Kick-off: relay drone for burn crews

We run controlled burns for landowners, and crews in the valleys lose radio contact with the burn boss. We want our own VTOL fixed-wing quadplane drone: it lifts off on four rotors, cruises on its wing and holds a radio relay overhead. We will build two a year for ourselves.

The relay weighs 0.5 kg and measures 65 x 80 x 35 mm. It has its own battery and aerial, stays aboard all season, and must be heard through whatever surrounds it.

Targets:
- 1.2 hours of cruise at 230 W, plus two minutes of hover.
- 21.6 V supply, to suit our chargers.
- At the last landing, still able to lift 1.3 times its take-off weight.
- Take-off mass up to 6.5 kg, so that one person can carry it.
- Ready to fly, it stands on a mat 1.8 m square. For the truck, no piece may exceed 1.4 x 1.1 m.
- Gusts load the wing to 3 g.
- Outdoor use on days up to 35 °C.
- The pilot needs a live forward picture with nothing in the way.
- The crew changes the battery in the field without tools.
- One person must be able to cut all of the aircraft's own power from a place at least 150 mm outside every propeller's path.

Parts, material and outside work should stay under 3,500 euros per aircraft. With two a year, any tooling counts in full against that.

Our workshop has lathes, mills, a welding bay, filament and resin printers, a lay-up bench and an electronics bench. Local firms do laser cutting, bending, casting, moulding, anodising and circuit boards, and we buy from the usual model-aircraft and industrial suppliers.

# The design

## What hover, cruise and gusts ask

Positions are in millimetres: x out from the centre line, y aft, z up from the belly. I budgeted 4.6 kg for the empty aircraft. The parts add up to about 5.25 kg, so I size everything for 5.75 kg with the relay, or 56 N. At 3 g the wing carries 169 N.

Cruise takes 230 W x 1.2 h = 276 Wh. Two minutes of hover at an estimated 1,080 W add 36 Wh. A pack of 21.6 V and 18 Ah holds 389 Wh, so the mission uses 80 % of it.

With 0.40 m² of wing, 16 m/s needs a lift coefficient of 56 / (0.5 x 1.2 x 16² x 0.40) = 0.91. That suits a cambered NACA 3411 section.

## Four discs round one wing

The rotors could stand on their own cross arms. The front arm would run through the battery bay and the rear one through the tail cone. Two booms under the wing use the wing's spars instead, so I take booms at x = 421 with rotors at y = -345 and 355.

The 406 mm propellers then clear the leading edge by 29 mm and the trailing edge by 11 mm in plan. Much shorter booms would run the blades into the wing, whose top is higher than the propellers.

The balance point with the relay is y = -44, so the front pair carries (355 + 44) / 700 = 57 %, or 16 N a rotor. I expect 30 N from each on a good pack and 25 N at 19 V. The front pair sets the limit: 25 / 16 gives just over 1.5 times the take-off weight at the last landing.

## Cruise propeller behind, blades parked level

A puller would turn in front of the camera, so the cruise propeller goes behind the tail. Its 203 mm blades reach below the belly, since the thrust line is only 99 mm up. Legs to clear them would cost mass and drag on every flight. I let an encoder and the speed controller hold the blades level instead; they clear the ground within 27° of level. The motor's rated 0.5 N m at 6,600 rpm is 346 W at the shaft, above the 230 W that cruise draws.

A V-tail has two panels where a tailplane and fin have three, and it stands clear of the ground. Each fin bears 13 N at full deflection on a 6 mm tube: 13 N x 111 mm / 17 mm³ = 85 MPa. A solid PETG yoke takes both tubes' moment across the tail.

## The pack sets the balance

The 1.49 kg pack lies across the nose at y = -324. Under the wing it would shift the balance aft by 1.49 x 285 / 5.25 = 81 mm, well behind the neutral point, which I estimate at y = -23. As placed, the aircraft balances at y = -39 empty. The relay sits at y = -100 in a tray that closes the belly, and moves the balance only 5 mm.

## A wing that comes off

A one-piece wing would be 1,578 mm long and miss the truck limit. Carbon tubes of 14 and 10 mm run through the fuselage and stick out to x = 460. Each wing slides on them to a joint at x = 215 and is held by two M3 screws.

At the fuselage side, 3 g gives about 22 N m. The 14 mm tube takes three quarters of it: 16.5 N m / 124 mm³ = 133 MPa. An 8 mm tube carries the outer wing and overlaps the main ones by 120 mm. At the outer joint it sees 29 N x 147 mm / 34 mm³ = 125 MPa.

## Shells without moulds

A carbon skin would screen the relay. Glass cloth would not, but it needs a mould for nearly every shell, and two aircraft a year cannot pay for them. So the shells are filament-printed in a foaming grade of PLA, about 0.68 g/cm³ as printed, and round the hot wing conduits in foaming ASA. Some 1.3 kg of shells would gain about 1.1 kg in plain PLA at 1.24 g/cm³, and take-off mass would pass 6.5 kg.

Printing shapes them. Wing skins are 0.9 mm, two beads, over ribs; the hull wall is 1.2 mm. The fuselage is cut into seven segments, none over 205 mm tall, with chamfered glue flanges and pins of filament. The middle and outer wing panels print leading or trailing edge up, so the beads run along the span.

## Metal where screws pull

Foamed plastic creeps under a screw. The hatch, wing and fin screws therefore seat on turned aluminium bushes that reach down to the inserts, and the boom bolts draw aluminium sleeves together end on end. The screws of the payload tray and of the pusher's mount still bear on plastic, so they must be checked for tightness. They need bushes too before release; the model has none there yet.

Each boom is a 16 mm carbon tube. The rear rotor at 30 N, 283 mm from its collar, gives 8.5 N m / 166 mm³ = 51 MPa. The collars are printed PETG with a pinch bolt and epoxy. Beside the motors I use 6061-T6: milled clamp halves and laser-cut 2 mm plates, which run on as a slotted cage for the lead plugs. The pusher's mount is ASA, which takes more heat than PLA, with an aluminium firewall between it and the motor.

## Moving the surfaces

All four surfaces use the same type of bought servo, rated 0.13 N m with 0.38 N m peak, through equal 16 mm arms. The larger surface, the aileron, has 0.011 m². Full dynamic pressure at 16 m/s, acting at half its chord, asks 154 Pa x 0.011 m² x 0.023 m = 0.04 N m. The surfaces turn on 3 mm carbon rods in plastic bushes.

## Power, leads and the stop

A printed circuit board feeds one four-channel controller for the lift rotors and one for the pusher, with separate fused 6 V and 5 V supplies. A 40 mm fan cools the controllers and the video transmitter.

Each wing's leads run out to its joint in a closed 20 mm conduit and unplug there. The front and rear motor plugs are of opposite gender, so they cannot be swapped.

Pulling the battery plug as the stop would mean leaning into the 436 mm gap between the front discs. The main switch is under the starboard wing tip instead, and turns off the pack's own protection transistors. Closed is off, so a broken lead cuts nothing in flight.

## Building and servicing

The fuselage is glued up first, with the yoke in its tail. The battery tray and small fittings go in next, then the avionics deck with its boards, because the spars will cross above it. Then come the pusher, spars, fairings and root panels, and the fins. Each wing is built complete, slid on and screwed. The booms go under it with epoxy in the collars, held against the wing while it sets. The fan and the remaining leads follow, then the payload tray, the hatches and, last, the propellers.

The nose hatch hooks in on two pegs and is held by a sprung bolt. The main hatch has a sprung bolt and two screws.

## Check against the memo

- Relay: met for size; the strap takes 74 mm of width and about 40 mm of height, and the tray 91 mm of length. Charging it aboard is unsolved: its battery is reached only by undoing the tray's four screws, so the belly needs a charging port. Radio through the PLA belly is to be tested.
- 1.2 hours at 230 W plus hover: to be tested; estimated at 80 % of the pack.
- 21.6 V: met, by six cells of 3.6 V in series.
- 1.3 times take-off weight at the last landing: to be tested; estimated at 1.5.
- 6.5 kg: estimated at 5.75 kg, to be weighed. The empty aircraft overran my 4.6 kg budget.
- 1.8 m mat: met, 1,578 mm wide and 1,319 mm long over the turning blades.
- Truck: met. The body is the largest piece, 1,204 x 920 mm over the spar ends.
- 3 g: the tubes see up to 133 MPa, which has yet to be compared with their maker's bending strength; the printed shells are to be tested.
- 35 °C: to be tested, and the weakest point. PLA softens from 50 to 55 °C, and I expect the wing conduits to reach 48 °C after two minutes of hover and 53 °C after three. In PLA that margin would be too thin, so the fairings and root panels round the conduits are in foaming ASA, which softens near 100 °C; their weight and strength are to be tested. The hull and the middle panels, which the same leads pass through, are still PLA, with that same thin margin. Before release they must change to foaming ASA too, and their new mass be added; until then hover must stay well under three minutes at a stretch. Rain is not dealt with either: the air slots and hatch seams are unsealed, so the boards need a protective coating.
- Forward picture: met for the view within 70° of straight ahead; the radio link is to be tested.
- Battery change without tools: met; the hatch's sprung bolt, two hook-and-loop straps and two plugs open by hand.
- Power cut: the place is met, 217 mm from the nearest blade path against 150, but the cut works only as long as the switch's lead is whole; a broken lead would leave the switch dead. So the crew must plug in each battery with the switch at off, and ground the aircraft if anything comes alive. A break after that stays hidden until the next battery, so the cut is not yet assured: the protection board must monitor the lead, for instance through a resistor across the switch, and warn the pilot. The model has no such circuit.
- 3,500 euros: not costed; the parts list must be priced before release. Printed shells without moulds, stock carbon tubes, bought drives and one servo type serve it.

Two more points are open. The balance depends on how far the filament foams, so it must be checked on each aircraft and corrected with ballast. Take-off and landing depend on the pusher's blades being parked. If parking fails, a turning blade hits the ground and can throw splinters. Safe take-off and landing is therefore missed: before release the aircraft must get legs after all, holding the belly 203 - 99 = 104 mm up and a good margin more for rough ground and tail-low landings. That margin has to be worked out, and so has the way that a hard landing's load goes into the booms or the hull. The legs' mass and drag must be added to the sums above. Four plain 10 mm tubes, 250 mm long, would drag by about 154 Pa x 0.01 m² x 1.1 = 1.7 N, which takes 27 W at 16 m/s before the propeller's and motor's losses, so their shape matters too. The model has no legs yet.

design.py (build123d, millimetres) builds the pieces and their assembly, and ends with product, the parts list, where each made piece names the folder of its shop programs. Its other words: bodies: what moves as one, the first standing still; joins: how the copies of a body hold; joints: a tree, each at 0 in the pose drawn; stops: copies that meet at the end of a range; loops: pins that close a linkage; springs: their two ends; cables: drawn only; order: each copy with the way it comes from, and how far; show: about six seconds of the product at work; yearly: how many are made in a year; spec: the ratings, loads, sizes and flows of such a product; drives: what moves each axis; tools: tool points with their payload; balances: it walks, flies, swims or balances. Part 1 of 4:

FILE: design.py
"""Printed 4+1 quadplane: four lift rotors on two booms, a V-tail and a pusher.
+x is the port wing, the nose points to -y, and the belly rests on z = 0."""
import math
from bisect import bisect
from functools import cache

from build123d import *


SIDES = (1, -1)  # port, starboard
GLUE = 0.1  # bond line
SLIP = 0.3  # play of printed bores, pockets and hatch seams
SLOT_PLAY = 1.2  # the second of two pegs sits in a slot, longer by this
SKIN = 0.9
HULL_WALL = 1.2
BED_DIAGONAL = 40  # long pieces lie across the corners of the printer's bed

# Fuselage sections: y, belly z, deck z, half width at the deck and at the belly, radius at the deck and at the belly
HULL = [
    (-426, 42, 80, 11, 18, 4, 12),
    (-420, 34, 91, 17, 36, 5, 20),
    (-410, 26, 102, 26, 52, 5, 26),
    (-387, 16, 118, 41, 76, 5, 32),
    (-361, 9, 128, 56, 90, 5, 36),
    (-332, 5, 135, 69, 101, 6, 38),
    (-301, 2, 139, 81, 111, 6, 40),
    (-270, 1, 141, 90, 118, 6, 40),
    (-231, 0, 143, 99, 124, 7, 40),
    (-182, 0, 146, 104, 125, 8, 40),
    (-117, 0, 150, 105, 124, 8, 40),
    (-70, 0, 152, 105, 123, 8, 40),
    (-20, 0, 153, 105, 120, 9, 40),
    (30, 0, 153, 102, 113, 10, 40),
    (100, 6, 149, 91, 97, 14, 40),
    (160, 14, 141, 79, 80, 22, 40),
    (210, 22, 134, 70, 68, 28, 40),
    (300, 36, 129, 58, 56, 34, 40),
    (400, 48, 128, 48, 46, 36, 36),
    (502, 58, 127, 39, 38, 32, 32),
    (600, 68, 125, 31, 31, 27, 27),
    (690, 76, 122, 24, 24, 21, 21),
]
NOSE_Y, TAIL_Y = HULL[0][0], HULL[-1][0]
SEAMS = (-387, -182, 12, 210, 400, 502)
FOREBODY, MIDBODY, AFTERBODY = (NOSE_Y, SEAMS[1]), (SEAMS[1], SEAMS[3]), (SEAMS[3], TAIL_Y)
NOSE_STATIONS = (NOSE_Y, -423.5, -420, -415, -408, -399)
NOSE_SOLID_Y = NOSE_STATIONS[-1]  # ahead of this the nose is solid
FRAME, FRAME_LAND, FRAME_TAPER = 6, 1.2, 7  # glue flange at each seam
PIN_D, PIN_LENGTH, PIN_INSET = 2.85, 8, 5  # alignment pins of filament
RIM, RIM_DEPTH = 7, 4  # thickened edge round the hatch openings
VENT_Y, VENT_PITCH, VENT = (-212, 250), 10, (5, 26)  # air leaves by slots in the belly
INTAKE = [(-12, 22), (-4, 33), (4, 33), (12, 22)]  # height above the fan's axis, length: slots under the port wing
DECK_HOLE, TAIL_HOLE, ROOT_HOLE, ROOT_HOLE_D = (-50, -167), (0, 514), (156, -8), 2.5  # small holes in the upper skin
PORT_ROOT_HOLE, STARBOARD_FAIRING_HOLE, FAIRING_HOLE_D = (181, -3), (114, -105), 4  # and two that only one side has

# Hatches
NOSE_HATCH_Y, NOSE_HATCH_Z = -231, 66
NOSE_HATCH_EDGE = [(NOSE_HATCH_Y, 135), (-265, 105), (-293, 82), (-320, 70), (-355, NOSE_HATCH_Z)]  # y, z
MAIN_HATCH_Y, MAIN_HATCH_Z, MAIN_HATCH_HALF = (-160, 102), 141, 104.5
HATCH_RIBS = (-60, 20)
HATCH_SCREWS = [(87, -152), (-42, 77)]
NOSE_RIM, NOSE_RIM_Y = 3.5, -335  # ahead of this the nose hatch's rim is thinner, and passes the battery's corners as it slides off
PEG_D, PEG_L, PEG_AT = 7, 9, (22, -406)  # two pegs hook the nose hatch in at its front
PEG_ROOTS = [Vector(s * PEG_AT[0], PEG_AT[1], NOSE_HATCH_Z) for s in SIDES]
PEG_WAY = Vector(0, 1, 1).normalized()  # the only way that it can leave, which its bolt bars
LATCHES = [Plane((0, -266, 136), (0, 1, 0), (0, 0, 1)), Plane((0, -126, 140), (0, -1, 0), (0, 0, 1))]  # nose hatch, main hatch
BOLT_W, BOLT_TRAVEL, BOLT_REACH, BOLT_BACK = 4, 10, 42, -10
CATCH_W, KEEPER_W, FRONT_LEDGE = 5, 12, 9.5
BEVEL_POCKET = ((138.5, 142), 11)  # a square pocket in the bevel behind the nose hatch: its heights, and its depth from the seam
KNOB, KNOB_H = (-2, 11), 14
LATCH_BOX, LATCH_W, LATCH_H, LATCH_WALL = (-34, 22), 10, 8.5, 2
LATCH_SPRING_D, LATCH_SPRING_WIRE, LATCH_SPRING_FREE = 4, 0.4, 30
LATCH_SPRING_FITTED = BOLT_BACK - LATCH_BOX[0] - LATCH_WALL

# Lifting surfaces: inner and outer station (x, leading edge y, z, trailing edge y, z), camber, thickness
WING = ((136, -125, 118, 164, 112), (711, -100, 134, 115, 126), 0.03, 0.11)  # NACA 3411
FIN = ((46, 523, 0, 689, 0), (236, 568, 0, 700, 0), 0, 0.11)  # NACA 0011
TRAILING_EDGE = 0.9
WING_JOINTS = (WING[0][0], 215, 464, WING[1][0])
WING_SPLIT_Y = -30  # the middle panel is printed in two halves
FIN_DIHEDRAL, THRUST_Z = 33, 99
FIN_PLANE = Plane.XY.offset(THRUST_Z).rotated((0, -FIN_DIHEDRAL, 0))
# Blends and tips: leading edge, trailing edge, cant, camber, thickness
FAIRING = [
    ((136, -125, 118), (136, 157, 113), 0, 0.030, 0.112),
    ((124, -126, 117.5), (124, 160, 112.5), 0, 0.030, 0.112),
    ((112, -130, 116.5), (112, 163, 112), 0, 0.028, 0.117),
    ((100, -140, 115), (100, 166, 112), 0, 0.026, 0.124),
    ((86, -150, 114), (86, 170, 112), 0, 0.024, 0.130),
    ((70, -155, 114), (70, 176, 112), 0, 0.024, 0.130),
]
WING_TIP = [
    ((711, -100, 134), (711, 115, 126), 0, 0.030, 0.11),
    ((732, -98, 135), (734, 114, 128), 8, 0.028, 0.105),
    ((747, -87, 137), (753, 112, 134), 22, 0.022, 0.10),
    ((760, -64, 142), (769, 110, 145), 38, 0.015, 0.09),
    ((771, -25, 153), (780, 109, 159), 55, 0.008, 0.08),
    ((782, 35, 170), (786, 107, 172), 66, 0, 0.08),
    ((788, 90, 180), (789, 106, 181), 70, 0, 0.10),
]
FIN_ROOT = [
    ((46, 523, 0), (46, 689, 0), 0, 0, 0.11),
    ((40, 519, 0), (40, 689, 0), 0, 0, 0.115),
    ((32, 511, 0), (32, 689, 0), 0, 0, 0.14),
    ((20, 504, 0), (20, 689, 0), 0, 0, 0.19),
]
FIN_TIP = [
    ((236, 568, 0), (236, 700, 0), 0, 0, 0.11),
    ((254, 575, 0), (254, 701, 0), 0, 0, 0.105),
    ((267, 589, 0), (267, 701, 0), 0, 0, 0.10),
    ((278, 616, 0), (278, 702, 0), 0, 0, 0.09),
    ((286, 655, 0), (286, 702, 0), 0, 0, 0.08),
    ((290, 688, 0), (290, 702, 0), 0, 0, 0.11),
]
TIP_WALL, WING_TIP_CELL, FIN_TIP_CELL = 1.25, (2, 2, 3, 6), (0, 0, 0)  # set-back of the cell's nose at each hollow section
WING_TIP_SOCKET, FIN_TIP_SOCKET = 1.8, 3  # the wall round the spar's end, which in the fin reaches both skins
SADDLE_Y, SADDLE_HALF, SADDLE_T = (573, 612), 33, 1.6
SADDLE_SLOT, SADDLE_SLOTS = (5.5, 3), [(s * 9, y, s * angle) for s in SIDES for y, angle in ((581, 45), (606, -45))]

# Spars, ribs and cable ways
SPARS = [(14, 12, -44, 129.5), (10, 8, 40, 127.5)]  # outside, bore, y, z
SPAR_HALF = 460
OUTER_SPAR = (8, 6, (-61, -61), (340, 726))  # outside, bore, y at the surface's inner and outer station, ends
FIN_SPAR = (6, 4, (624, 631), (3.5, 250))  # parallel to the hinge, so that the hinge rod slides into its bush as the fin goes on
YOKE_Y, YOKE_ARM, YOKE_ARCH, YOKE_DROP = (617, 629), 12, 3.5, 4  # a solid frame that joins both fin spars across the tail: depth of its arms and its arch, its foot under the thrust line
FIN_PAD = (8, 7)  # the fin bears on its spar by a solid pad at the root: length, reach ahead of the spar
ROD_D, FLARE = 3, 1.2
BUSH_D, BUSH_L, BUSH_BOSS_D, LINK_PLAY = 4.5, 5, 7, 0.04  # hinge bushes; the play of each bush and of each hole for a pushrod, 0.6 degrees at the surface in all
RIB, END_RIB = 0.9, 1.8
ROOT_WEBS = (-85, -15, 82, 120)
MIDDLE_RIBS, OUTER_RIBS, FIN_RIBS = (288, 345), (546, 601, 656), (122, 179)
WING_DUCT, FIN_DUCT = (14, 12), (12, 606)  # diameter, y; the fin's holds a mated JR servo connector
CONDUIT_D = 20  # a closed tube from the fuselage to the wing joint, which holds that wing's three connectors
WING_PINS = (231, 441)  # x of the alignment pins between the halves of a middle panel
TAB, TAB_HOLE = (40, 10, 5), 7  # length, width, thickness; the insert's distance from the end
WING_TAB_X, WING_TAB_Y, WING_TAB_Z = 231, (-85, 82), 123.5
FIN_TAB = (53, 548, 1.5)
SEAT, WELL_D = 2, 7.5  # plastic under a sunk screw head, and the well above it
SEAT_BUSH_D, SEAT_BUSH_BORE, SEAT_BUSH_CHAMFER, SEAT_FLANGE_D, SEAT_FLANGE_T = 5, 3.2, 0.3, 7, 1  # bonded into that plastic, it takes the screw's preload down to the insert

# Control surfaces: y of the hinge at the inner and the outer end, and the station of the horn
AILERON_HINGE, RUDDER_HINGE = (83, 75), (654, 661)
AILERON_HORN_X, RUDDER_HORN_X = 520, 96
AILERON_THROW, RUDDER_THROW = 45, 35
DROOP = (12, 45, 12, 12)
HINGE_GAP, END_GAP, NOSE_FLAT = 0.6, 1.5, 0.3
LINK, ARM = 66, 16  # parallelogram of servo arm, pushrod and horn
ARM_T, WIRE_D, WIRE_BEND, WIRE_OFFSET, WIRE_LEG = 1.5, 2, 2, 3, 8
ROD_COLLAR, ROD_COLLAR_AT, GRUB = (6, 3.5), 1, (2, 3)  # diameter, length; distance from the middle of the arm; M2 x 3
# Micro servo, 23 x 12 class
SERVO_L, SERVO_W, SERVO_UP, SERVO_DOWN, SERVO_AXIS = 22.8, 12.2, 6.8, 15.9, 6.1
SERVO_EARS, SERVO_EAR_T, SERVO_PITCH, SERVO_COLLAR, SERVO_SPLINE, SERVO_TOP = 32.3, 2.5, 27.8, 4, 4.8, 15
SERVO_LUG_T = 8
SERVO_MID = SERVO_AXIS - SERVO_L / 2
ARM_PLANE = SERVO_TOP - ARM_T / 2
COVER, WINDOW, COVER_T, COVER_SCREW_Y = (20.5, 19.5, 37), (17.5, 13.5, 28), 1.2, 33.5  # half width, straight, half length

# Booms and rotors
BOOM_X, BOOM_Z, BOOM_D, BOOM_BORE, BOOM_END = 421, 100, 16, 14, 32
ROTOR_Y = (-345, 355)
BOOM_BOLT_X, BOOM_BOLT_Y, BOOM_BOLT_SEAT = 20, (-75, 63), 131
COLLAR, COLLAR_DROP = (50, 18), 12
EARS_W, EAR_DROP, PINCH_DROP, SLIT_W = 18, 21, 16, 7.6  # the collar's own pinch bolt, under the leads
# Each bolt draws two sleeves together, end on end. One is bonded in the wing and stands down into the collar as a dowel; the other is bonded
# in the collar while it is bolted up and held against the wing, so that the epoxy takes up the scatter of prints and sleeves
SLEEVE_D, SLEEVE_BORE = 5, 3.2
WASHER_D, WASHER_T = 7, 0.5
CLAMP_W, CLAMP_T, CLAMP_H, LOWER_CLAMP_H, CLAMP_GAP, CLAMP_BOLT = 28, 6, 11, 16, 0.4, (11, 22)
FOOT_W, FOOT_H, FOOT_R = 6, 5, 4.5  # the lower clamp has a foot under each bolt
CLAMP_THREAD, CLAMP_CORE, CLAMP_HOLE_D, CLAMP_TAPPED, CLAMP_DRILLED = 2.5, 2.05, 2.9, 9, 11
PLATE_T, PLATE_W, PLATE_END, PLATE_DISC = 2, 29, 26, 38
CAGE_W, CAGE_END, CAGE_LUGS, CAGE_SLOTS, CAGE_SLOT_X, CAGE_SLOT_W = 25, 68, (34, 49, 64), ((28, 43), (45.5, 65.5)), (-7.5, 0, 7.5), 5
MOTOR_Z = BOOM_Z + CLAMP_H + PLATE_T
# Outrunners: bell diameter, height to the propeller's seat, stator diameter, stack, slots, mounting holes (M3), height of the bell's rim
LIFT_MOTOR = (44, 23, 40, 10, 18, [(12.5, a) for a in (45, 135, 225, 315)], 19.5)
PUSH_MOTOR = (35, 46, 28, 26, 12, [(9.5, 45), (12.5, 135), (9.5, 225), (12.5, 315)], 44.5)
BASE_RELIEF = (15, 10)  # radius, diameter: between the arms of a motor's base, where its leads come out
MOTOR_BASE_T, MOTOR_SHAFT, MOTOR_BEARING = 4, 4, (9, 4)  # bearings 684
PROP_SCREW_PITCH, HUB_D, HUB_T = 12, 20, 4  # T-Motor hub: 4 bore, two M3 at 12
CAP_D, CAP_T, CAP_CHAMFER, CAP_SINK_D = 21, 3, 0.5, 6.8
INCH = 25.4
# Blade: radius, width ahead of and behind its axis, thickness, share of the helix angle
BLADE = [(7, 6.5, 6.5, 3.6, 0), (22, 8.5, 8.5, 3.6, 0.1), (38, 10.5, 14.5, 3.4, 0.5), (52, 11.5, 20.5, 3.2, 0.85), (66, 12, 24, 3, 1), (88, 13, 24, 2.8, 1),
         (120, 13, 20, 2.4, 1), (160, 11.5, 13.5, 1.9, 1), (185, 9, 8.5, 1.5, 1), (197, 6, 6, 1.2, 1), (8 * INCH, 1.5, 4.5, 0.8, 1)]
LIFT_PITCH, PUSH_PITCH = 5.4 * INCH, 8 * INCH
ROTORS = [("front port", 1, 0, 16, -1), ("front starboard", -1, 0, 42, 1), ("rear port", 1, 1, -37, 1), ("rear starboard", -1, 1, 10, -1)]  # side, end, blade angle, sense
PUSHER_ANGLE, PUSHER_Y = 7, 716
MOUNT_D, MOUNT_BORE, MOUNT_FLATS, SPIGOT_D, SPIGOT_L = 42, 32, 27, 38, 20
# The motor is screwed to an aluminium firewall, and that to three inserts in the mount, so that no screw clamps plastic; those three heads lie in the motor's reliefs
FIREWALL_SCREW_R, FIREWALL_SCREWS, FIREWALL_BOSS_D, FIREWALL_BOSS_H = 13.5, (0, 90, 180), 7.6, 8
MOUNT_SCREW_Y, MOUNT_SCREW_SEAT, MOUNT_SCREWS = TAIL_Y - SPIGOT_L / 2, 21, (0, 90, 180, 270)
LEAD_NOTCH_H, PUSHER_LEAD_R, PUSHER_PLUG_Y = 12, (14, 8), 636  # the leads' distance under the axis at the motor and in the tail
ENCODER_D, ENCODER_PILOT_D, MAGNET_D, MAGNET_H, SHAFT_END = 12, 9, 4, 2, 0.3  # it tells the controller where the blades stand
LEAD_D, LANE, FLAT_D, BATTERY_LEAD_D, SUPPLY_LEAD_D, SOCKET_DEPTH = 3, 3.1, 1.3, 6.5, 3.5, 3  # the lift motors' phases are 16 AWG up to their bullets
MOTOR_LEAD_D, MOTOR_LANE, EXIT_LANE = 2.2, 2.3, 4.4  # a lift motor's own short leads of 18 AWG; the phases' pitch where they leave the wing
MR30, WING_PLUG_X, WING_PLUG_Y = (13.3, 5.3, 22, 3.5), 186, 3  # width, depth, mated length, pitch
MR30_GRIP, MR30_NOSE, MR30_SHROUD = 8, 6, 0.7  # the socket's grip and nose
RCY_PAIR, PACK_PLUG_AT = (6, 3, 24), (-20, -272, 104)  # a mated two-pin connector in the main switch's lead, at the wing joint and at the battery
JR_PAIR, AILERON_PLUG_AT, FIN_PLUG_X = (10.5, 4.2, 30), (140, -5.5), 14  # a mated JR servo connector
JR_PLUG, GH_PLUG = (7.9, 2.5, 14), (8.8, 4.2, 5.7)  # width, depth, length: JR servo plug, six-pin JST GH plug
PLUG_D, PLUG_L, PLUG_CUP = 5, 22, 4
PLUGS = [[(-7.5, 48), (0, 25), (6, 26)], [(11, 29), (5.5, 34), (0, 26)], [(-7.5, 56), (0, 30), (7.5, 30)], [(-7.5, 58), (0, 52), (7.5, 32)]]  # x, y on each cage
LEAD_SIDES = (-1, 1, -1, -1)  # the side on which the leads come up round the boom
TAPE_T, TAPE_W, WRAP_Y = 0.3, 48, (33, 60)
TAPES = [(1, -191), (1, 209), (-1, -157), (-1, -229), (-1, 215)]  # side, y

# Aerials and camera
GNSS_AT, GNSS_D, GNSS_H, GNSS_POST_X, GNSS_POST_D, GNSS_LEAD_HOLE = (48, 338, 138), 39, 17, 40, 14, 10
AERIAL = Plane(Location((35, -311, 137.5), (7, 0, 0)))  # square to the hatch
AERIAL_D, AERIAL_H, SMA_D, SMA_PANEL, SMA_NUT, SMA_FLATS = 9, 46, 6.35, 3, 2, 8
DIPOLES = [(-96.5, -69, 150, 27), (-96, -84, 157, 0)]  # foot x, y, heading, roll
DIPOLE_L, DIPOLE_STEM, DIPOLE_D, DIPOLE_Z = 44, (12.5, 15, 14), 1.6, MAIN_HATCH_Z - 0.9  # stem: level run, rising run, rise
CAMERA_Y, CAMERA_Z, CAMERA_W, CAMERA_L, LENS_D, LENS_REACH = -414, 53, 19, 12, 15, 20

# Inside the fuselage
# With the pack across the nose the aircraft balances at 29 % of the mean chord (y = -39), or 27 % with its payload: 7 to 9 % ahead of its neutral point
BATTERY, BATTERY_R, BATTERY_EDGE = (134, 68, 76), 12, 3  # 6S3P of 21700 cells, 6 by 3 upright, with busbars, insulation and sleeve
BATTERY_BOARD = (96, 12)  # width and height of the protection board and the leads' ends, which lie on the cells under the sleeve
BATTERY_Y, BATTERY_Z, BATTERY_PLAY = -324, 22, 1
TRAY_T, TRAY_RAIL_X, TRAY_FORMERS = 2, 12, [(-24, 136), (24, 168)]  # formers: y, width
FENCE_T, FENCE_H, FENCE_PEG_D, FENCE_PEG_Y = 3, 12, 2.4, (-14, 14)
STRAP_X, STRAP_W, STRAP_T = (-36, 36), 16, 1
BAY, BAY_LIP, BAY_FRAME_H = (42, -156, -22), 11, 5  # opening for the payload in the belly: half width, front, rear
DOOR_T, DOOR_WALL, DOOR_H, DOOR_SCREWS = 3, 1.6, 30, [(s * 48, y) for s in SIDES for y in (-148, -70)]
PAYLOAD_Y, PAYLOAD = -100, (74, 44)  # the width and height that its strap takes
DECK, DECK_Y, DECK_Z, DECK_T = (128, 208), -46, 58, 2
LEG_X, LEG_Y, LEG_L, LEG_T, LEG_TABS, LEG_TAB_L = 58, -75, 146, 3, (-50, 50), 16
POST_D, POST_H = 8, 5
BOARD, BOARD_T, BOARD_HOLES, BOARD_AT = (96, 72), 1.6, (88, 64), (0, -112)
BATTERY_PADS, PAD_PITCH, PAD_HOLE, MOTOR_SOCKETS = (20, -13), 14, 4.4, [(13.5, 28), (31, 28), (-4, 28)]  # on the board: the 8 AWG leads; two XT60 for lift, one for the pusher
QS8, QS8_AT = (26.5, 12.5, 25, 13), (0, -262, 76)  # either half: width, depth, grip, pitch; it lies behind the battery, under the nose hatch
XT60, XT_SOCKET_H = (15.6, 8.1, 9, 7.2), 10.2
PILOT_SOCKET, SERVO_SOCKET, FUSED_SOCKETS = (-42.5, 1), (-42.5, 22.4), [(28, -31), (10, -31)]  # JST GH; JST XH for 6 V, for the video transmitter and the fan
ESC, ESC_HOLES, ESC_AT, ESC_SINK = 46, 30.5, (14, 33.5), (34, 22, 16)
PUSH_ESC, PUSH_ESC_AT = (25, 56, 9), (-36, 24)
PILOT, PILOT_AT, PILOT_PLATE, DAMPER_PITCH, DAMPER_H, DAMPER_NECK = (39, 54, 16), (0, -38), (66, 62), (54, 48), 9, 5
PILOT_PORTS = [(x, y) for y in (-21, -7, 7) for x in (-10, 10)]  # power, safety switch, receiver, GNSS, buzzer, lift controller
HEADER_Y, HEADER_WAYS, HEADER_PITCH, HEADER_DEPTH, HEADER_PIN = 20, 8, 2.54, 6, 0.64  # three-pin servo header
CONTACT_GAP = 0.6  # a servo plug's contacts spring onto the pins
RECEIVER, RECEIVER_AT = (16, 24, 5), (-46, -46)
VIDEO, VIDEO_AT, VIDEO_FINS = (20, 30, 5), (52, 38), 5
# The fan draws outside air through its duct and blows it across the video transmitter and both speed controllers
FAN = Plane((68, 42, 74), (0, 0, -1), (1, 0, 0))
FAN_S, FAN_T, FAN_HOLES, FAN_BORE, FAN_HUB, FAN_STRUT, FAN_BLADES = 40, 10, 32, 37.4, 21, 2, 7
FAN_DUCT_D, FAN_FLANGE, FAN_PILOT, FAN_PIN_PROUD = 41, 7, 2.3, 3  # its lower holes sit on two pins, and two screws above the deck hold it: it comes out by the main hatch
SWITCH_AT, SWITCH_D, SWITCH_PANEL, SWITCH_L, SWITCH_TRAVEL = (-207, 95), 12, 2, 23, 1.5  # lit safety switch in the starboard side: y, z
BUZZER_D, BUZZER_H = 12, 9.5
BUZZER = Plane((0, VENT_Y[0], HULL_WALL + GLUE + BUZZER_H), (1, 0, 0), (0, 0, -1))  # it sounds through the middle slot in the belly
ROCKER_AT, ROCKER_PANEL, ROCKER_PAD, ROCKER_FLAT = (685, 16), 1.6, (9, 9, 17), (7, 8, 14)  # x, y; the thickness that it snaps into, the outlines of that and of its seat
ROCKER_RIM, ROCKER_CUT, ROCKER_DEPTH, ROCKER_TILT = (15, 10.5, 1.5), (13.5, 8.5), 10.5, 11
ROCKER_TABS, ROCKER_TAB, ROCKER_LEAD_RISE, ROCKER_WAY_D = (0, 5), (0.8, 2.8, 6), 3.5, 5  # its lead runs above the wing's middle, through a hole in each rib
INSERT_D, INSERT_L = 4, 4
M3_CLEAR, TAPPING_PILOT, TAPPING_CLEAR = 3.4, 1.75, 2.5
LEAD_IN = 0.6


# ---------------------------------------------------------------- shapes that several pieces share
def block(x, y, z):
    """A box between the limits x, y and z."""
    (x0, x1), (y0, y1), (z0, z1) = sorted(x), sorted(y), sorted(z)
    return Solid.make_box(x1 - x0, y1 - y0, z1 - z0, Plane((x0, y0, z0)))


def rod(d, a, b, d_end=None):
    """A cylinder or cone from a to b."""
    a, b = Vector(a), Vector(b)
    plane = Plane(a, z_dir=b - a)
    return Solid.make_cone(d / 2, d_end / 2, (b - a).length, plane) if d_end else Solid.make_cylinder(d / 2, (b - a).length, plane)


def prism(points, way):
    return Solid.extrude(Face(Wire.make_polygon(points)), Vector(way))


def across(points, half=200):
    """A side profile (y, z) drawn out along x."""
    return prism([(-half, y, z) for y, z in points], (2 * half, 0, 0))


def gable(size, z0, z1, x=0, y=0):
    """An upright prism with 45 degree ends along y, which prints without support."""
    w, straight, end = size
    half = [(w, -straight), (w, straight), (w - end + straight, end), (end - straight - w, end)]
    return prism([(x + s * u, y + s * v, z0) for s in SIDES for u, v in half], (0, 0, z1 - z0))


def polar(r, angle):
    return r * math.cos(math.radians(angle)), r * math.sin(math.radians(angle))


def flip(v, side):
    v = Vector(v)
    return Vector(side * v.X, v.Y, v.Z)


def sided(plane, side):
    """The place on that side for a piece that is symmetric about its own XZ plane."""
    return Plane(flip(plane.origin, side), flip(plane.x_dir, side), flip(plane.z_dir, side))


def within(frame, origin, x_dir=(1, 0, 0), z_dir=(0, 0, 1)):
    return Plane(frame.location * Plane(origin, x_dir, z_dir).location)


def bed(origin, up, along, turn=BED_DIAGONAL):
    """A printed piece's own frame: z is up on the printer."""
    up, along = Vector(up).normalized(), Vector(along)
    along -= up * along.dot(up)
    return Plane(origin, along.rotate(Axis((0, 0, 0), up), turn), up)


def own(part, frame, side=1):
    """The part, or its mirror image, in its own frame."""
    with BuildPart() as piece:
        add((part if side > 0 else part.mirror(Plane.YZ)).moved(sided(frame, side).location.inverse()))
    return piece.part


# ---------------------------------------------------------------- fuselage lines
def hull_row(y):
    """The sizes of the section at y, on curves through HULL that never overshoot."""
    def rate(k, i):
        return (HULL[k + 1][i] - HULL[k][i]) / (HULL[k + 1][0] - HULL[k][0])

    def slope(k, i):
        p, q = rate(max(k - 1, 0), i), rate(min(k, len(HULL) - 2), i)
        return 2 * p * q / (p + q) if p * q > 0 else 0

    k = min(max(bisect([r[0] for r in HULL], y) - 1, 0), len(HULL) - 2)
    h = HULL[k + 1][0] - HULL[k][0]
    t = (y - HULL[k][0]) / h
    return [(1 + 2 * t) * (1 - t) ** 2 * HULL[k][i] + t * (1 - t) ** 2 * h * slope(k, i) + t * t * (3 - 2 * t) * HULL[k + 1][i] + t * t * (t - 1) * h * slope(k + 1, i) for i in range(1, 7)]


def hull_corners(y, wall=0):
    """The four rounded corners of the section, each as three points, from the port bilge up and round."""
    low, high, top, bottom, r_top, r_bottom = hull_row(y)
    rates = [(b - a) / 8 for a, b in zip(hull_row(y - 4), hull_row(y + 4))]
    lean = (bottom - top) / (high - low)
    z0, z1 = low + wall * math.hypot(1, rates[0]), high - wall * math.hypot(1, rates[1])
    inset = wall * math.hypot(1, lean, (rates[2] + rates[3]) / 2)
    points = [Vector(s * (bottom - lean * (z - low) - inset), y, z) for s, z in ((1, z0), (1, z1), (-1, z1), (-1, z0))]
    corners = []
    for k, r in enumerate((r_bottom, r_top, r_top, r_bottom)):
        r, p = max(r - inset, 1), points[k]
        back, on = (points[k - 1] - p).normalized(), (points[(k + 1) % 4] - p).normalized()
        half = math.acos(back.dot(on)) / 2
        corners.append((p + back * (r / math.tan(half)), p + (back + on).normalized() * (r / math.sin(half) - r), p + on * (r / math.tan(half))))
    return corners


def hull_section(y, wall=0):
    corners = hull_corners(y, wall)
    return Wire([e for k, c in enumerate(corners) for e in (Edge.make_three_point_arc(*c), Edge.make_line(c[2], corners[(k + 1) % 4][0]))])


@cache
def hull(span, wall=0):
    """The fuselage between two stations, or the room inside a wall of that thickness."""
    y0, y1 = span if wall <= 0 else (max(span[0] - 2, NOSE_SOLID_Y), span[1] + 2)
    start = max(y0, SEAMS[0])
    first = [y for y in NOSE_STATIONS if y0 <= y]
    count = round((y1 - start) / (20 if y0 < SEAMS[1] - 2 else 30))
    return Solid.make_loft([hull_section(y, wall) for y in first + [start + (y1 - start) * k / count for k in range(count + 1)]])


def slab(y0, y1):
    return block((-200, 200), (y0, y1), (-20, 200))


def flank(y, z, side):
    """The plane of the fuselage's side at that place, with z pointing out."""
    def point(y, z):
        low, high, top, bottom, _, _ = hull_row(y)
        return Vector(side * (bottom + (top - bottom) * (z - low) / (high - low)), y, z)

    aft, up = point(y + 1, z) - point(y - 1, z), point(y, z + 1) - point(y, z)
    return Plane(point(y, z), aft, aft.cross(up) * side)


def bay_outline(grow, z0, z1):
    """The payload's opening, grown all round. Its rear end is pointed, and prints without support."""
    w, y0, y1 = BAY[0] + grow, BAY[1] - grow, BAY[2] + grow * math.sqrt(2)
    half = [(w, y0), (w, y1 - w + 2), (2, y1)]
    return prism([(x, y, z0) for x, y in half] + [(-x, y, z0) for x, y in half[::-1]], (0, 0, z1 - z0))


def pin_places(y):
    bilge = hull_corners(y, PIN_INSET)[0][1]
    return [flip(bilge, s) for s in SIDES]


def seam_flange(y, way, taper=FRAME_TAPER):
    """The glue flange inside a segment's end, chamfered for printing, with a boss for each alignment pin."""
    def boss(side):
        rings = ((pin_places(y)[side < 0] - (0, way * 0.7, 0), 7.5), (flip(hull_corners(y + way * (taper + 9), -0.5)[0][1], side), 1))
        return Solid.make_loft([Wire.make_circle(r, Plane(p, (1, 0, 0), (0, 1, 0))) for p, r in rings], ruled=True)

    depth = FRAME_LAND + taper
    opening = Solid.make_loft([hull_section(y + way * d, wall) for d, wall in ((-1, FRAME), (FRAME_LAND, FRAME), (depth, 0.3))], ruled=True)
    return [slab(y - way * 0.5, y + way * (depth - 0.2)).cut(opening), *(boss(side) for side in SIDES)]


def pin_hole(p):
    reach = Vector(0, PIN_LENGTH / 2 + SLIP, 0)
    return rod(PIN_D + 0.2, p - reach, p + reach)


def pin_holes(*seams):
    return [pin_hole(p) for y in seams for p in pin_places(y)]


def less(solid, *cutters):
    for cutter in cutters:
        solid = solid - cutter
    return solid


def vents(y):
    return [gable((VENT[0] / 2, VENT[1] / 2 - 2, VENT[1] / 2), -5, hull_row(y)[0] + 8, k * VENT_PITCH, y) for k in range(-2, 3)]


# ---------------------------------------------------------------- wing and fin lines
def naca(u, chord, camber, thick):
    """Height of the camber line, and half the thickness, at the share u of the chord."""
    line = camber * ((0.8 * u - u * u) / 0.16 if u < 0.4 else (0.2 + 0.8 * u - u * u) / 0.36)
    half = 5 * thick * (0.2969 * math.sqrt(u) - 0.126 * u - 0.3516 * u ** 2 + 0.2843 * u ** 3 - 0.1036 * u ** 4)
    return line * chord, half * chord + u * TRAILING_EDGE / 2


def foil(lead, trail, cant, camber, thick, wall=0):
    """An aerofoil section, or the outline of the room inside its skin."""
    lead, run = Vector(lead), Vector(trail) - Vector(lead)
    chord, aft = run.length, run.normalized()
    up = Vector(0, 0, 1).rotate(Axis.Y, -cant)
    up = (up - aft * up.dot(aft)).normalized()
    end = 1.0
    while wall and naca(end, chord, camber, thick)[1] < wall + 0.15:
        end -= 0.002

    def point(t):
        u = end * (1 - math.cos(math.pi * t / 2))
        line, half = naca(u, chord, camber, thick)
        return lead + aft * (u * chord) + up * (line + math.copysign(half, t))

    def offset(t):
        along = (point(min(t + 0.01, 1)) - point(max(t - 0.01, -1))).normalized()
        return point(t) + (aft * along.dot(up) - up * along.dot(aft)) * wall

    def skin(t):
        """The lower skin from t = -1, or the upper one from t = 0."""
        rates = [(offset(min(u + 0.005, 1)) - offset(max(u - 0.005, -1))) / (14 * 0.005 * (2 - abs(u))) for u in (t, t + 1)]
        return Edge.make_spline([offset(t + k / 14) for k in range(15)], rates, parameters=list(range(15)), scale=False)

    top, bottom = offset(1), offset(-1)
    return Wire([skin(-1), skin(0), Edge.make_line(top, bottom) if wall else Edge.make_three_point_arc(top, (top + bottom) / 2 + aft * (0.4 * TRAILING_EDGE), bottom)])


def station(surface, x):
    inner, outer, camber, thick = surface
    _, lead_y, lead_z, trail_y, trail_z = (a + (b - a) * (x - inner[0]) / (outer[0] - inner[0]) for a, b in zip(inner, outer))
    return (x, lead_y, lead_z), (x, trail_y, trail_z), 0, camber, thick


def inside(surface, x, y):
    """The point midway between the skins, and half their distance."""
    lead, trail, _, camber, thick = station(surface, x)
    u = (y - lead[1]) / (trail[1] - lead[1])
    line, half = naca(u, trail[1] - lead[1], camber, thick)
    return Vector(x, y, lead[2] + (trail[2] - lead[2]) * u + line), half


def panel(surface, x0, x1, wall=0):
    return Solid.make_loft([foil(*station(surface, x), wall) for x in (x0, x1)], ruled=True)


def cells(surface, x0, x1):
    """The room between a panel's end ribs, with a pointed roof under the leading edge, which prints without support."""
    def gabled(x):
        apex = inside(surface, x, station(surface, x)[0][1] + 1.5 * SKIN)[0]
        return Wire.make_polygon([apex + (0, y, z) for y, z in ((0, 0), (40, 50), (400, 50), (400, -50), (40, -50))])

    return panel(surface, x0 + END_RIB, x1 - END_RIB, SKIN) & Solid.make_loft([gabled(x0), gabled(x1)], ruled=True)


def blend(rows, wall=0):
    return Solid.make_loft([foil(*row, wall) for row in rows])


def rib(x, t=RIB):
    return block((x - t / 2, x + t / 2), (-200, 800), (-50, 200))


def web(y):
    return block((0, 800), (y - RIB / 2, y + RIB / 2), (-50, 200))


def spar_bores(grow=SLIP):
    return [rod(d + grow, (-SPAR_HALF - 1, y, z), (SPAR_HALF + 1, y, z)) for d, _, y, z in SPARS]


def spar_point(surface, spar, x):
    (x0, x1), (y0, y1) = (surface[0][0], surface[1][0]), spar[2]
    return inside(surface, x, y0 + (y1 - y0) * (x - x0) / (x1 - x0))[0]


def spar_ends(surface, spar, past=0):
    a, b = (spar_point(surface, spar, x) for x in spar[3])
    return a - (b - a).normalized() * past, b + (b - a).normalized() * past


def duct_point(x):
    return inside(WING, max(x, WING_JOINTS[0]), WING_DUCT[1])[0] + Vector(min(x - WING_JOINTS[0], 0), 0, 0)


def wing_duct(x0, x1, d=WING_DUCT[0]):
    return rod(d, duct_point(x0), duct_point(x1))


def wing_pins():
    return [inside(WING, x, WING_SPLIT_Y)[0] for x in WING_PINS]


def fin_duct(x0, x1):
    return rod(FIN_DUCT[0], (x0, FIN_DUCT[1], 0), (x1, FIN_DUCT[1], 0))


def roof(d, x, y, z):
    """Makes a bore along x a teardrop that points aft, so that it prints lying."""
    w, h = polar(d / 2 - 0.02, 45)
    return prism([(x[0], y + u, z + v) for u, v in ((0, 0), (w, -h), (w + h, 0), (w, h))], (x[1] - x[0], 0, 0))


def lens(d, a, b):
    """A bore or sleeve from a to b that is pointed fore and aft, so that it prints lying."""
    plane, w = Plane(a, (0, 1, 0), b - a), d / 2 / math.sqrt(2)
    at = lambda u, v: plane.from_local_coords((u, v, 0))
    edges = [edge for s in SIDES for edge in (Edge.make_three_point_arc(at(s * w, s * w), at(0, s * d / 2), at(-s * w, s * w)), Edge.make_line(at(-s * w, s * w), at(-2 * s * w, 0)), Edge.make_line(at(-2 * s * w, 0), at(-s * w, -s * w)))]
    return Solid.extrude(Face(Wire(edges)), b - a)


def strip(a, b, way):
    """A web that stands on the line from a to b and reaches that way."""
    half = Vector(way).cross(b - a).normalized() * (RIB / 2)
    return prism([a - half, a + half, a + half + way, a - half + way], b - a)


def spar_lead_ins(x, way):
    """Chamfers at the mouths of both spars' bores in the face at x, whose piece lies toward way."""
    return [rod(d + SLIP + 2 * LEAD_IN + 1, (x - way * 0.5, y, z), (x + way * (LEAD_IN + 0.5), y, z), d + SLIP - 1) for d, _, y, z in SPARS]


def tab_pocket(x, y, z, play):
    length, width, thick = TAB
    return block((x + TAB_HOLE - length - play, x + TAB_HOLE + 0.5), (y - width / 2 - play, y + width / 2 + play), (z - thick - 2 * play, z))


def screw_boss(x, y):
    return gable((5.5, 5, 10), -50, 200, x, y)


def screw_well(x, y, seat, bottom, d=SEAT_BUSH_D):
    """The well for a screw's head, and the hole for its bush or sleeve."""
    return [rod(WELL_D, (x, y, seat), (x, y, seat + 40)), rod(d + 2 * GLUE, (x, y, bottom), (x, y, seat + 1))]


def skin_hole(d, x, y):
    return rod(d, (x, y, inside(WING, x, y)[0].Z), (x, y, 200))


class Hinge:
    """A control surface's hinge. Its frame has x along the hinge, its origin over the horn, and the servo's axis at y = -LINK."""

    def __init__(self, surface, span, hinge_y, horn_x, rod_ends, plane):
        self.surface, self.span, self.plane = surface, span, plane
        (a, ra), (b, rb) = (inside(surface, x, y) for x, y in zip(span, hinge_y))
        along, self.radii = (b - a).normalized(), (ra, rb)
        origin = a + along * ((horn_x - a.X) / along.X)
        servo, half = inside(surface, horn_x - ARM_PLANE, origin.Y - LINK)
        servo = Vector(horn_x, servo.Y, servo.Z + (servo.Z and SERVO_W / 2 + COVER_T - half))
        self.frame = Plane(origin, along, along.cross(origin - servo))
        self.ends = ((a - origin).dot(along), (b - origin).dot(along))
        self.rod = [a + along * ((x - a.X) / along.X) for x in rod_ends]
        self.nose = within(self.frame, (self.ends[0], -ra, 0), (1, (ra - rb) / (b - a).length, 0), (0, 0, 1))
        self.bay = within(self.frame, (-ARM_PLANE, SERVO_MID - LINK, -SERVO_W / 2))

    def placed(self, plane):
        return Plane(self.plane.location * plane.location)

    def bore(self, d, past=0.5):
        return rod(d, self.rod[0] - self.frame.x_dir * past, self.rod[1] + self.frame.x_dir * past)

    def bushes(self):
        """Where each bush begins along the hinge: in the root that carries the rod's inner end, and in either end of the surface."""
        return self.ends[0] - SLIP - BUSH_L, self.ends[0] + SLIP, self.ends[1] - SLIP - BUSH_L

    def socket(self):
        """The seat of the bush in the root, and room behind it for the rod's end."""
        floor, mouth = (self.frame.from_local_coords((x, 0, 0)) for x in (self.bushes()[0], self.ends[0] + 1))
        return rod(BUSH_D + 2 * GLUE, floor, mouth) + rod(ROD_D + SLIP, self.rod[0] - self.frame.x_dir * 0.5, mouth)


AILERON = Hinge(WING, WING_JOINTS[2:], AILERON_HINGE, AILERON_HORN_X, (436, 723), Plane.XY)
RUDDER = Hinge(FIN, (FIN[0][0], FIN[1][0]), RUDDER_HINGE, RUDDER_HORN_X, (38, 248), FIN_PLANE)
FIN_TAB_FRAME = Plane(FIN_TAB, RUDDER.frame.x_dir, (0, 0, 1))  # in line with the fin's spar and hinge

# Own frames of the printed shells
SEGMENT = [bed((0, y, 0), (0, way, 0), (1, 0, 0), 0) for y, way in ((SEAMS[0], -1), (SEAMS[1], -1), (SEAMS[1], 1), (SEAMS[3], -1), (SEAMS[3], 1), (SEAMS[4], 1), (SEAMS[5], 1))]
NOSE_HATCH_BED = bed((0, NOSE_HATCH_Y, 0), (0, -1, 0), (1, 0, 0), 0)
MAIN_HATCH_BED = bed((MAIN_HATCH_HALF, 0, MAIN_HATCH_Z), (-1, 0, 0), (0, 1, 0))
FAIRING_BED, ROOT_BED = (bed((x, 0, SPARS[0][3]), (-1, 0, 0), (0, 1, 0)) for x in WING_JOINTS[:2])
MIDDLE_BED = {way: bed((WING_JOINTS[1], WING_SPLIT_Y, SPARS[0][3]), (0, way, 0), (1, 0, 0)) for way in SIDES}
OUTER_BED, FIN_BED = (h.placed(bed(h.nose.origin, -h.nose.y_dir, h.nose.x_dir)) for h in (AILERON, RUDDER))
AILERON_BED, RUDDER_BED = (h.placed(bed(h.nose.origin, h.nose.y_dir, h.nose.x_dir, 25)) for h in (AILERON, RUDDER))
WING_TIP_BED = bed(WING_TIP[0][0], (1, 0, 0), (0, 1, 0), 0)
FIN_TIP_BED = RUDDER.placed(bed(FIN_TIP[0][0], (1, 0, 0), (0, 1, 0), 0))
SADDLE_BED = bed((0, SADDLE_Y[0], THRUST_Z), (0, 1, 0), (1, 0, 0), 0)
BOOM_SEATS = [bed((BOOM_X, y, BOOM_Z), (0, 1, 0), (1, 0, 0), 0) for y in BOOM_BOLT_Y]
TRAY_BED = bed((0, BATTERY_Y, BATTERY_Z), (0, 0, -1), (1, 0, 0), 0)
DIPOLE_FRAMES = [Plane(Location((x, y, DIPOLE_Z), (0, 0, heading)) * Rot(roll, 0, 0)) for x, y, heading, roll in DIPOLES]
FENCE_BED = bed((0, BATTERY_Y, BATTERY_Z + FENCE_H), (0, 0, -1), (1, 0, 0), 0)
DUCT_BED = FAN.offset(FAN_T)
SWITCH = flank(*SWITCH_AT, -1).offset(-0.3)
YOKE_BED = bed((0, YOKE_Y[0], THRUST_Z), (0, 1, 0), (1, 0, 0), 0)
GNSS_BED = bed(GNSS_AT, (0, 0, -1), (1, 0, 0), 0)


def underside(x, y):
    """The plane of the wing's lower skin at that place, with x pointing aft, square to the aileron's hinge, and z out."""
    def point(x, y):
        middle, half = inside(WING, x, y)
        return middle - (0, 0, half)

    down = (point(x, y + 5) - point(x, y - 5)).cross(point(x + 5, y) - point(x - 5, y))
    return Plane(point(x, y), AILERON.nose.x_dir.cross(down), down)


def rocker_way(x):
    return inside(WING, x, ROCKER_AT[1])[0] + (0, 0, ROCKER_LEAD_RISE)


ROCKER_SEAT = underside(*ROCKER_AT).offset(-0.2)  # as on the port side; the switch is on the starboard one


# ---------------------------------------------------------------- fuselage
def nose_opening(gap=0):
    edge = [(y - gap, z) for y, z in NOSE_HATCH_EDGE]
    return across([(edge[0][0], 200), *edge, (NOSE_Y - 10, NOSE_HATCH_Z), (NOSE_Y - 10, 200)])


def latch_pad(latch):
    return block((LATCH_BOX[0], LATCH_BOX[1]), (-LATCH_W / 2, LATCH_W / 2), (0, 14)).moved(latch.location)


def knob_slot(latch):
    return block((KNOB[0] - BOLT_TRAVEL, KNOB[1] + 1), (-BOLT_W / 2 - SLIP, BOLT_W / 2 + SLIP), (-1, 30)).moved(latch.location)


def catch(latch):
    return block((LATCH_BOX[1], BOLT_REACH + 2), (-CATCH_W / 2, CATCH_W / 2), (-8, SLIP)).moved(latch.location)


def pegs(play=0):
    """The nose hatch's pegs, or their holes."""
    return [rod(PEG_D + play, p + PEG_WAY * (PEG_D / 2 + 1), p - PEG_WAY * (PEG_L + 2 * play)) for p in PEG_ROOTS]


@cache
def forebody_room():
    """The room of the battery bay, less the rim that runs along the edge of the nose hatch."""
    y, z = NOSE_HATCH_EDGE[0]
    below = [(y + 18, z + 12), (y + 5, z - 1), *((y + 5, z - 5) for y, z in NOSE_HATCH_EDGE[1:]), (NOSE_Y, NOSE_HATCH_Z - 5)]
    above = [(NOSE_Y, NOSE_HATCH_Z + 5), *((y - 4, z + 5) for y, z in NOSE_HATCH_EDGE[:0:-1]), (y - 5, z + 2), (y - 5, z + 12)]
    return hull(FOREBODY, HULL_WALL) - (across(below + above) - hull(FOREBODY, RIM))

def make_nose():
    with BuildPart() as nose:
        add(hull(FOREBODY) & slab(NOSE_Y - 1, SEAMS[0]))
        add(less(forebody_room(), *seam_flange(SEAMS[0], -1)), mode=Mode.SUBTRACT)
        add(nose_opening(), mode=Mode.SUBTRACT)
        half = CAMERA_W / 2 + GLUE
        add(block((-half, half), (CAMERA_Y, SEAMS[0] + 1), (CAMERA_Z - half, CAMERA_Z + half)), mode=Mode.SUBTRACT)  # seat of a 19 x 19 camera
        add(rod(LENS_D + SLIP, (0, CAMERA_Y + 1, CAMERA_Z), (0, NOSE_Y - 1, CAMERA_Z)), mode=Mode.SUBTRACT)
        add([pegs(SLIP)[0], *pin_holes(SEAMS[0])], mode=Mode.SUBTRACT)
        with BuildSketch(Plane(PEG_ROOTS[1] - PEG_WAY * (PEG_L + 2 * SLIP), (1, 0, 0), PEG_WAY)):
            SlotOverall(PEG_D + SLIP + SLOT_PLAY, PEG_D + SLIP)
        extrude(amount=PEG_L + PEG_D, mode=Mode.SUBTRACT)
    return own(nose.part, SEGMENT[0])


def make_battery_bay():
    y, z = NOSE_HATCH_Y, LATCHES[0].origin.Z
    keeper = across([(y, z + 12), (y, z - 5), (y + 6, z - 5), (y + 23, z + 12)], KEEPER_W / 2)  # its cheeks hold the hatch sideways
    pad = rod(SWITCH_D + 16, (0, 0, 0), (0, 0, -SWITCH_PANEL), SWITCH_D + 8).moved(SWITCH.location)
    edge = NOSE_HATCH_EDGE[0][1]
    with BuildPart() as bay:
        add(hull(FOREBODY) & slab(SEAMS[0], SEAMS[1] + 1))
        add(less(forebody_room(), *seam_flange(SEAMS[0], 1, 2.5 * FRAME_TAPER), *seam_flange(SEAMS[1], -1), keeper, pad), mode=Mode.SUBTRACT)
        add(nose_opening(), mode=Mode.SUBTRACT)
        add(across([(y, edge), (y + 20, edge + 20), (y, edge + 20)]), mode=Mode.SUBTRACT)  # the bevel along which the hatch comes off
        add(rod(SWITCH_D + SLIP, (0, 0, -5), (0, 0, 1)).moved(SWITCH.location), mode=Mode.SUBTRACT)
        add(rod(SWITCH_D + 3, (0, 0, 0), (0, 0, 5)).moved(SWITCH.location), mode=Mode.SUBTRACT)
        add(catch(LATCHES[0]), mode=Mode.SUBTRACT)
        add(block((-CATCH_W / 2, CATCH_W / 2), (y, y + BEVEL_POCKET[1]), BEVEL_POCKET[0]), mode=Mode.SUBTRACT)
        add(pin_holes(*SEAMS[:2]) + vents(VENT_Y[0]), mode=Mode.SUBTRACT)
    return own(bay.part, SEGMENT[1])


def make_nose_hatch():
    with BuildPart() as hatch:
        add(hull(FOREBODY))
        add(less(forebody_room(), latch_pad(LATCHES[0]), rod(16, (0, 0, -SMA_PANEL), (0, 0, 8)).moved(AERIAL.location)), mode=Mode.SUBTRACT)
        add(hull(FOREBODY, NOSE_RIM) & slab(NOSE_Y, NOSE_RIM_Y), mode=Mode.SUBTRACT)
        add(nose_opening(SLIP), mode=Mode.INTERSECT)
        add(block((LATCH_BOX[0] - 1, BOLT_REACH), (-LATCH_W / 2 - 1, LATCH_W / 2 + 1), (-8, 0)).moved(LATCHES[0].location), mode=Mode.SUBTRACT)
        add(knob_slot(LATCHES[0]), mode=Mode.SUBTRACT)
        add([peg.chamfer(LEAD_IN, None, peg.edges().filter_by(GeomType.CIRCLE)) for peg in pegs()])
        add(rod(AERIAL_D + 3, (0, 0, 0), (0, 0, 10)).moved(AERIAL.location), mode=Mode.SUBTRACT)
        add(rod(6.5, (0, 0, -10), (0, 0, 1)).moved(AERIAL.location), mode=Mode.SUBTRACT)  # SMA bulkhead
    return own(hatch.part, NOSE_HATCH_BED)


@cache
def midbody_room():
    """The room of the avionics bay, less the hatch's ledge, its screw lugs and the pads round the spars."""
    (y0, y1), z = MAIN_HATCH_Y, MAIN_HATCH_Z
    pads = [across([(y - d - 4, h), (y, h - d - 4), (y + d + 4, h), (y, h + d + 4)]) for d, _, y, h in SPARS]
    edge = across([(SEAMS[1] - 5, z - RIM_DEPTH), (y1 + 10, z - RIM_DEPTH), (y1 + 30, z + 16), (SEAMS[1] - 5, z + 16)]).fuse(*pads) - hull(MIDBODY, RIM)
    front = block((-200, 200), (SEAMS[1] - 5, y0 + FRONT_LEDGE), (z - RIM_DEPTH - 0.5, z + 20))
    rear = across([(y1 - FRAME, z - RIM_DEPTH - 0.5), (y1 + 2, z - RIM_DEPTH - 0.5), (y1 + 24, z + 18), (y1 - FRAME, z + 18)])
    (fx, fy), (rx, ry) = HATCH_SCREWS
    front_lug = block((fx - 6, fx + 30), (SEAMS[1] - 5, fy + 6), (z - 7, z + 5))
    rear_lug = across([(ry - 6, z - 7), (y1, z - 7), (y1 + 22, z + 15), (ry - 6, z + 15)], 6).moved(Pos(rx, 0, 0))
    return less(hull(MIDBODY, HULL_WALL), edge, front, rear, front_lug, rear_lug)


def midbody_cuts():
    z = MAIN_HATCH_Z
    duct = duct_point(0)
    return [block((-200, 200), MAIN_HATCH_Y, (z, 200)), *spar_bores(), rod(CONDUIT_D, duct - (200, 0, 0), duct + (200, 0, 0)),
            *(rod(INSERT_D, (x, y, z + 1), (x, y, z - INSERT_L - 1.5)) for x, y in HATCH_SCREWS)]


def make_centre_section():
    rim = BAY_LIP + 2
    front = BAY[1] - rim
    ramp = across([(front - BAY_FRAME_H + 0.5, 0.5), (front + 1, 0.5), (front + 1, BAY_FRAME_H), (front, BAY_FRAME_H)], BAY[0] + rim)
    frame = [bay_outline(rim, 0.5, BAY_FRAME_H), ramp, *(gable((5, 3, 7.5), 1, DOOR_T + INSERT_L + 1.5, x, y) for x, y in DOOR_SCREWS)]
    with BuildPart() as section:
        add(hull(MIDBODY) & slab(SEAMS[1] - 1, SEAMS[2]))
        add(less(midbody_room(), *seam_flange(SEAMS[1], 1), *seam_flange(SEAMS[2], -1), *frame), mode=Mode.SUBTRACT)
        add(bay_outline(BAY_LIP + SLIP, -1, DOOR_T), mode=Mode.SUBTRACT)
        add(bay_outline(0, 0, DOOR_H), mode=Mode.SUBTRACT)
        add([rod(INSERT_D, (x, y, 0), (x, y, DOOR_H)) for x, y in DOOR_SCREWS], mode=Mode.SUBTRACT)
        add(rod(M3_CLEAR, (*DECK_HOLE, MAIN_HATCH_Z), (*DECK_HOLE, 200)), mode=Mode.SUBTRACT)
        for cut in midbody_cuts():
            add(cut, mode=Mode.SUBTRACT)
        add(catch(LATCHES[1]), mode=Mode.SUBTRACT)
        add(block((-LATCH_W / 2, LATCH_W / 2), (MAIN_HATCH_Y[0], MAIN_HATCH_Y[0] + 10), (MAIN_HATCH_Z - 8, MAIN_HATCH_Z + 1)), mode=Mode.SUBTRACT)
        d, _, y, z = SPARS[0]
        add(roof(d + SLIP, (-200, 200), y, z), mode=Mode.SUBTRACT)
        r = DIPOLE_D / 2 + 0.05
        for x, y, heading, _ in DIPOLES:
            add((rod(2 * r, (-4, 0, 0), (25, 0, 0)) + block((-4, 25), (-r, r), (0, 3))).moved(Location((x, y, DIPOLE_Z), (0, 0, heading))), mode=Mode.SUBTRACT)  # groove for a dipole's stem
        add(pin_holes(*SEAMS[1:3]), mode=Mode.SUBTRACT)
    return own(section.part, SEGMENT[2])


def make_aft_section():
    with BuildPart() as section:
        add(hull(MIDBODY) & slab(SEAMS[2], SEAMS[3] + 1))
        add(less(midbody_room(), *seam_flange(SEAMS[2], 1), *seam_flange(SEAMS[3], -1)), mode=Mode.SUBTRACT)
        for cut in midbody_cuts():
            add(cut, mode=Mode.SUBTRACT)
        add([gable((VENT[0] / 2, length / 2 - 2, length / 2), FAN_T, 60, -z).moved(FAN.location) for z, length in INTAKE], mode=Mode.SUBTRACT)
        add(pin_holes(*SEAMS[2:4]), mode=Mode.SUBTRACT)
    return own(section.part, SEGMENT[3])


def make_payload_tray():
    """A flush door in the belly, with walls all round and two loops for the payload's strap."""
    with BuildPart() as tray:
        add(bay_outline(BAY_LIP, 0, DOOR_T))
        add(bay_outline(-SLIP, DOOR_T, DOOR_H))
        chamfer(tray.faces().sort_by(Axis.Z)[-1].edges(), LEAD_IN)
        add(bay_outline(-SLIP - DOOR_WALL, DOOR_T, DOOR_H + 1), mode=Mode.SUBTRACT)
        with Locations([(s * (PAYLOAD[0] / 2 - 6), PAYLOAD_Y, DOOR_T) for s in SIDES]):
            Box(6, STRAP_W + 10, 4.5, align=ON_BASE)
            Box(6, STRAP_W + 2, STRAP_T + 0.5, align=ON_BASE, mode=Mode.SUBTRACT)
        with Locations([Plane((x, y, 0), z_dir=(0, 0, -1)) for x, y in DOOR_SCREWS]):
            CounterSinkHole(M3_CLEAR / 2, CAP_SINK_D / 2, DOOR_T, counter_sink_angle=90)
    return tray.part


def make_main_hatch():
    y0, y1, z = MAIN_HATCH_Y[0] + SLIP, MAIN_HATCH_Y[1] - SLIP, MAIN_HATCH_Z
    stiffeners = [slab(y0 - 1, y0 + 3), slab(y1 - 3, y1 + 1), *(slab(y - HULL_WALL / 2, y + HULL_WALL / 2) for y in HATCH_RIBS)]
    bosses = [rod(WELL_D + 4, (x, y, z - 1), (x, y, z + 20)) for x, y in HATCH_SCREWS]
    with BuildPart() as hatch:
        add(hull(MIDBODY))
        add(less(hull(MIDBODY, HULL_WALL) & block((-MAIN_HATCH_HALF + 5, MAIN_HATCH_HALF - 5), MIDBODY, (z - 2, 200)), *stiffeners, *bosses, latch_pad(LATCHES[1])), mode=Mode.SUBTRACT)
        add(block((-MAIN_HATCH_HALF, MAIN_HATCH_HALF), (y0, y1), (z, 200)), mode=Mode.INTERSECT)
        add(block(LATCH_BOX, (-LATCH_W / 2, LATCH_W / 2), (0, 2)).moved(LATCHES[1].location))
        add(knob_slot(LATCHES[1]), mode=Mode.SUBTRACT)
        for x, y in HATCH_SCREWS:
            for cut in screw_well(x, y, z + SEAT, z - 1):
                add(cut, mode=Mode.SUBTRACT)
    return own(hatch.part, MAIN_HATCH_BED)


def tail_cone(y0, y1):
    with BuildPart() as cone:
        add(hull(AFTERBODY) & slab(y0 - (y0 == AFTERBODY[0]), y1))
        add(less(hull(AFTERBODY, HULL_WALL), *seam_flange(y0, 1), *seam_flange(y1, -1)), mode=Mode.SUBTRACT)
        add(pin_holes(y0, y1), mode=Mode.SUBTRACT)
    return cone.part


def gnss_lead_hole():
    return rod(GNSS_LEAD_HOLE, (GNSS_POST_X, GNSS_AT[1], 105), (GNSS_POST_X, GNSS_AT[1], GNSS_AT[2] + 1))  # passes a six-pin JST GH plug


def make_front_cone():
    with BuildPart() as cone:
        add(tail_cone(*SEAMS[3:5]))
        add([gnss_lead_hole(), *vents(VENT_Y[1])], mode=Mode.SUBTRACT)
    return own(cone.part, SEGMENT[4])


def make_rear_cone():
    return own(tail_cone(*SEAMS[4:6]), SEGMENT[5])


def both_fins(solid):
    port = solid.moved(FIN_PLANE.location)
    return [port, port.mirror(Plane.YZ)]


@cache
def tail_skin():
    return (hull(AFTERBODY) & slab(SEAMS[5], TAIL_Y + 1)).fuse(*both_fins(blend(FIN_ROOT)))


def saddle_slots():
    with BuildPart() as slots:
        with BuildSketch(Plane.XY.offset(THRUST_Z + 15)):
            with Locations([Location((x, y, 0), -angle) for x, y, angle in SADDLE_SLOTS]):
                SlotOverall(*SADDLE_SLOT)
        extrude(amount=25)
    return slots.part.solids()


def mount_screw_planes(r):
    """A plane for each screw of the pusher mount, at that distance from the thrust line and facing away from it."""
    ways = [Vector(0, 0, 1).rotate(Axis.Y, angle) for angle in MOUNT_SCREWS]
    return [Plane(Vector(0, MOUNT_SCREW_Y, THRUST_Z) + way * r, (0, 1, 0), way) for way in ways]


def make_tail():
    sockets = both_fins(rod(34, (38, FIN_TAB[1], 0), (26, FIN_TAB[1], 0), 14))
    socket_y = TAIL_Y - SPIGOT_L
    ring = slab(socket_y - 12, TAIL_Y + 5) - rod(SPIGOT_D + 24, (0, socket_y - 13, THRUST_Z), (0, socket_y, THRUST_Z), SPIGOT_D - 2)
    with BuildPart() as tail:
        add(tail_skin())
        add(less(hull(AFTERBODY, HULL_WALL), *seam_flange(SEAMS[5], 1), *sockets, ring), mode=Mode.SUBTRACT)
        add(rod(SPIGOT_D + 2 * GLUE, (0, socket_y - 4, THRUST_Z), (0, TAIL_Y + 1, THRUST_Z)), mode=Mode.SUBTRACT)  # seat of the pusher mount
        for cut in (tab_pocket(0, 0, 0, GLUE).moved(FIN_TAB_FRAME.location), rod(FIN_SPAR[0] + 2 * GLUE, *spar_ends(FIN, FIN_SPAR, 0.5)), RUDDER.socket(), fin_duct(20, 50), roof(FIN_DUCT[0], (20, 50), FIN_DUCT[1], 0)):
            add(both_fins(cut), mode=Mode.SUBTRACT)
        for seat in mount_screw_planes(MOUNT_SCREW_SEAT):
            add((rod(M3_CLEAR, (0, 0, -4), (0, 0, 1)) + rod(6, (0, 0, 0), (0, 0, 5))).moved(seat.location), mode=Mode.SUBTRACT)
        add([*pin_holes(SEAMS[5]), *saddle_slots(), rod(M3_CLEAR, (*TAIL_HOLE, THRUST_Z), (*TAIL_HOLE, 200))], mode=Mode.SUBTRACT)
    return own(tail.part, SEGMENT[6])
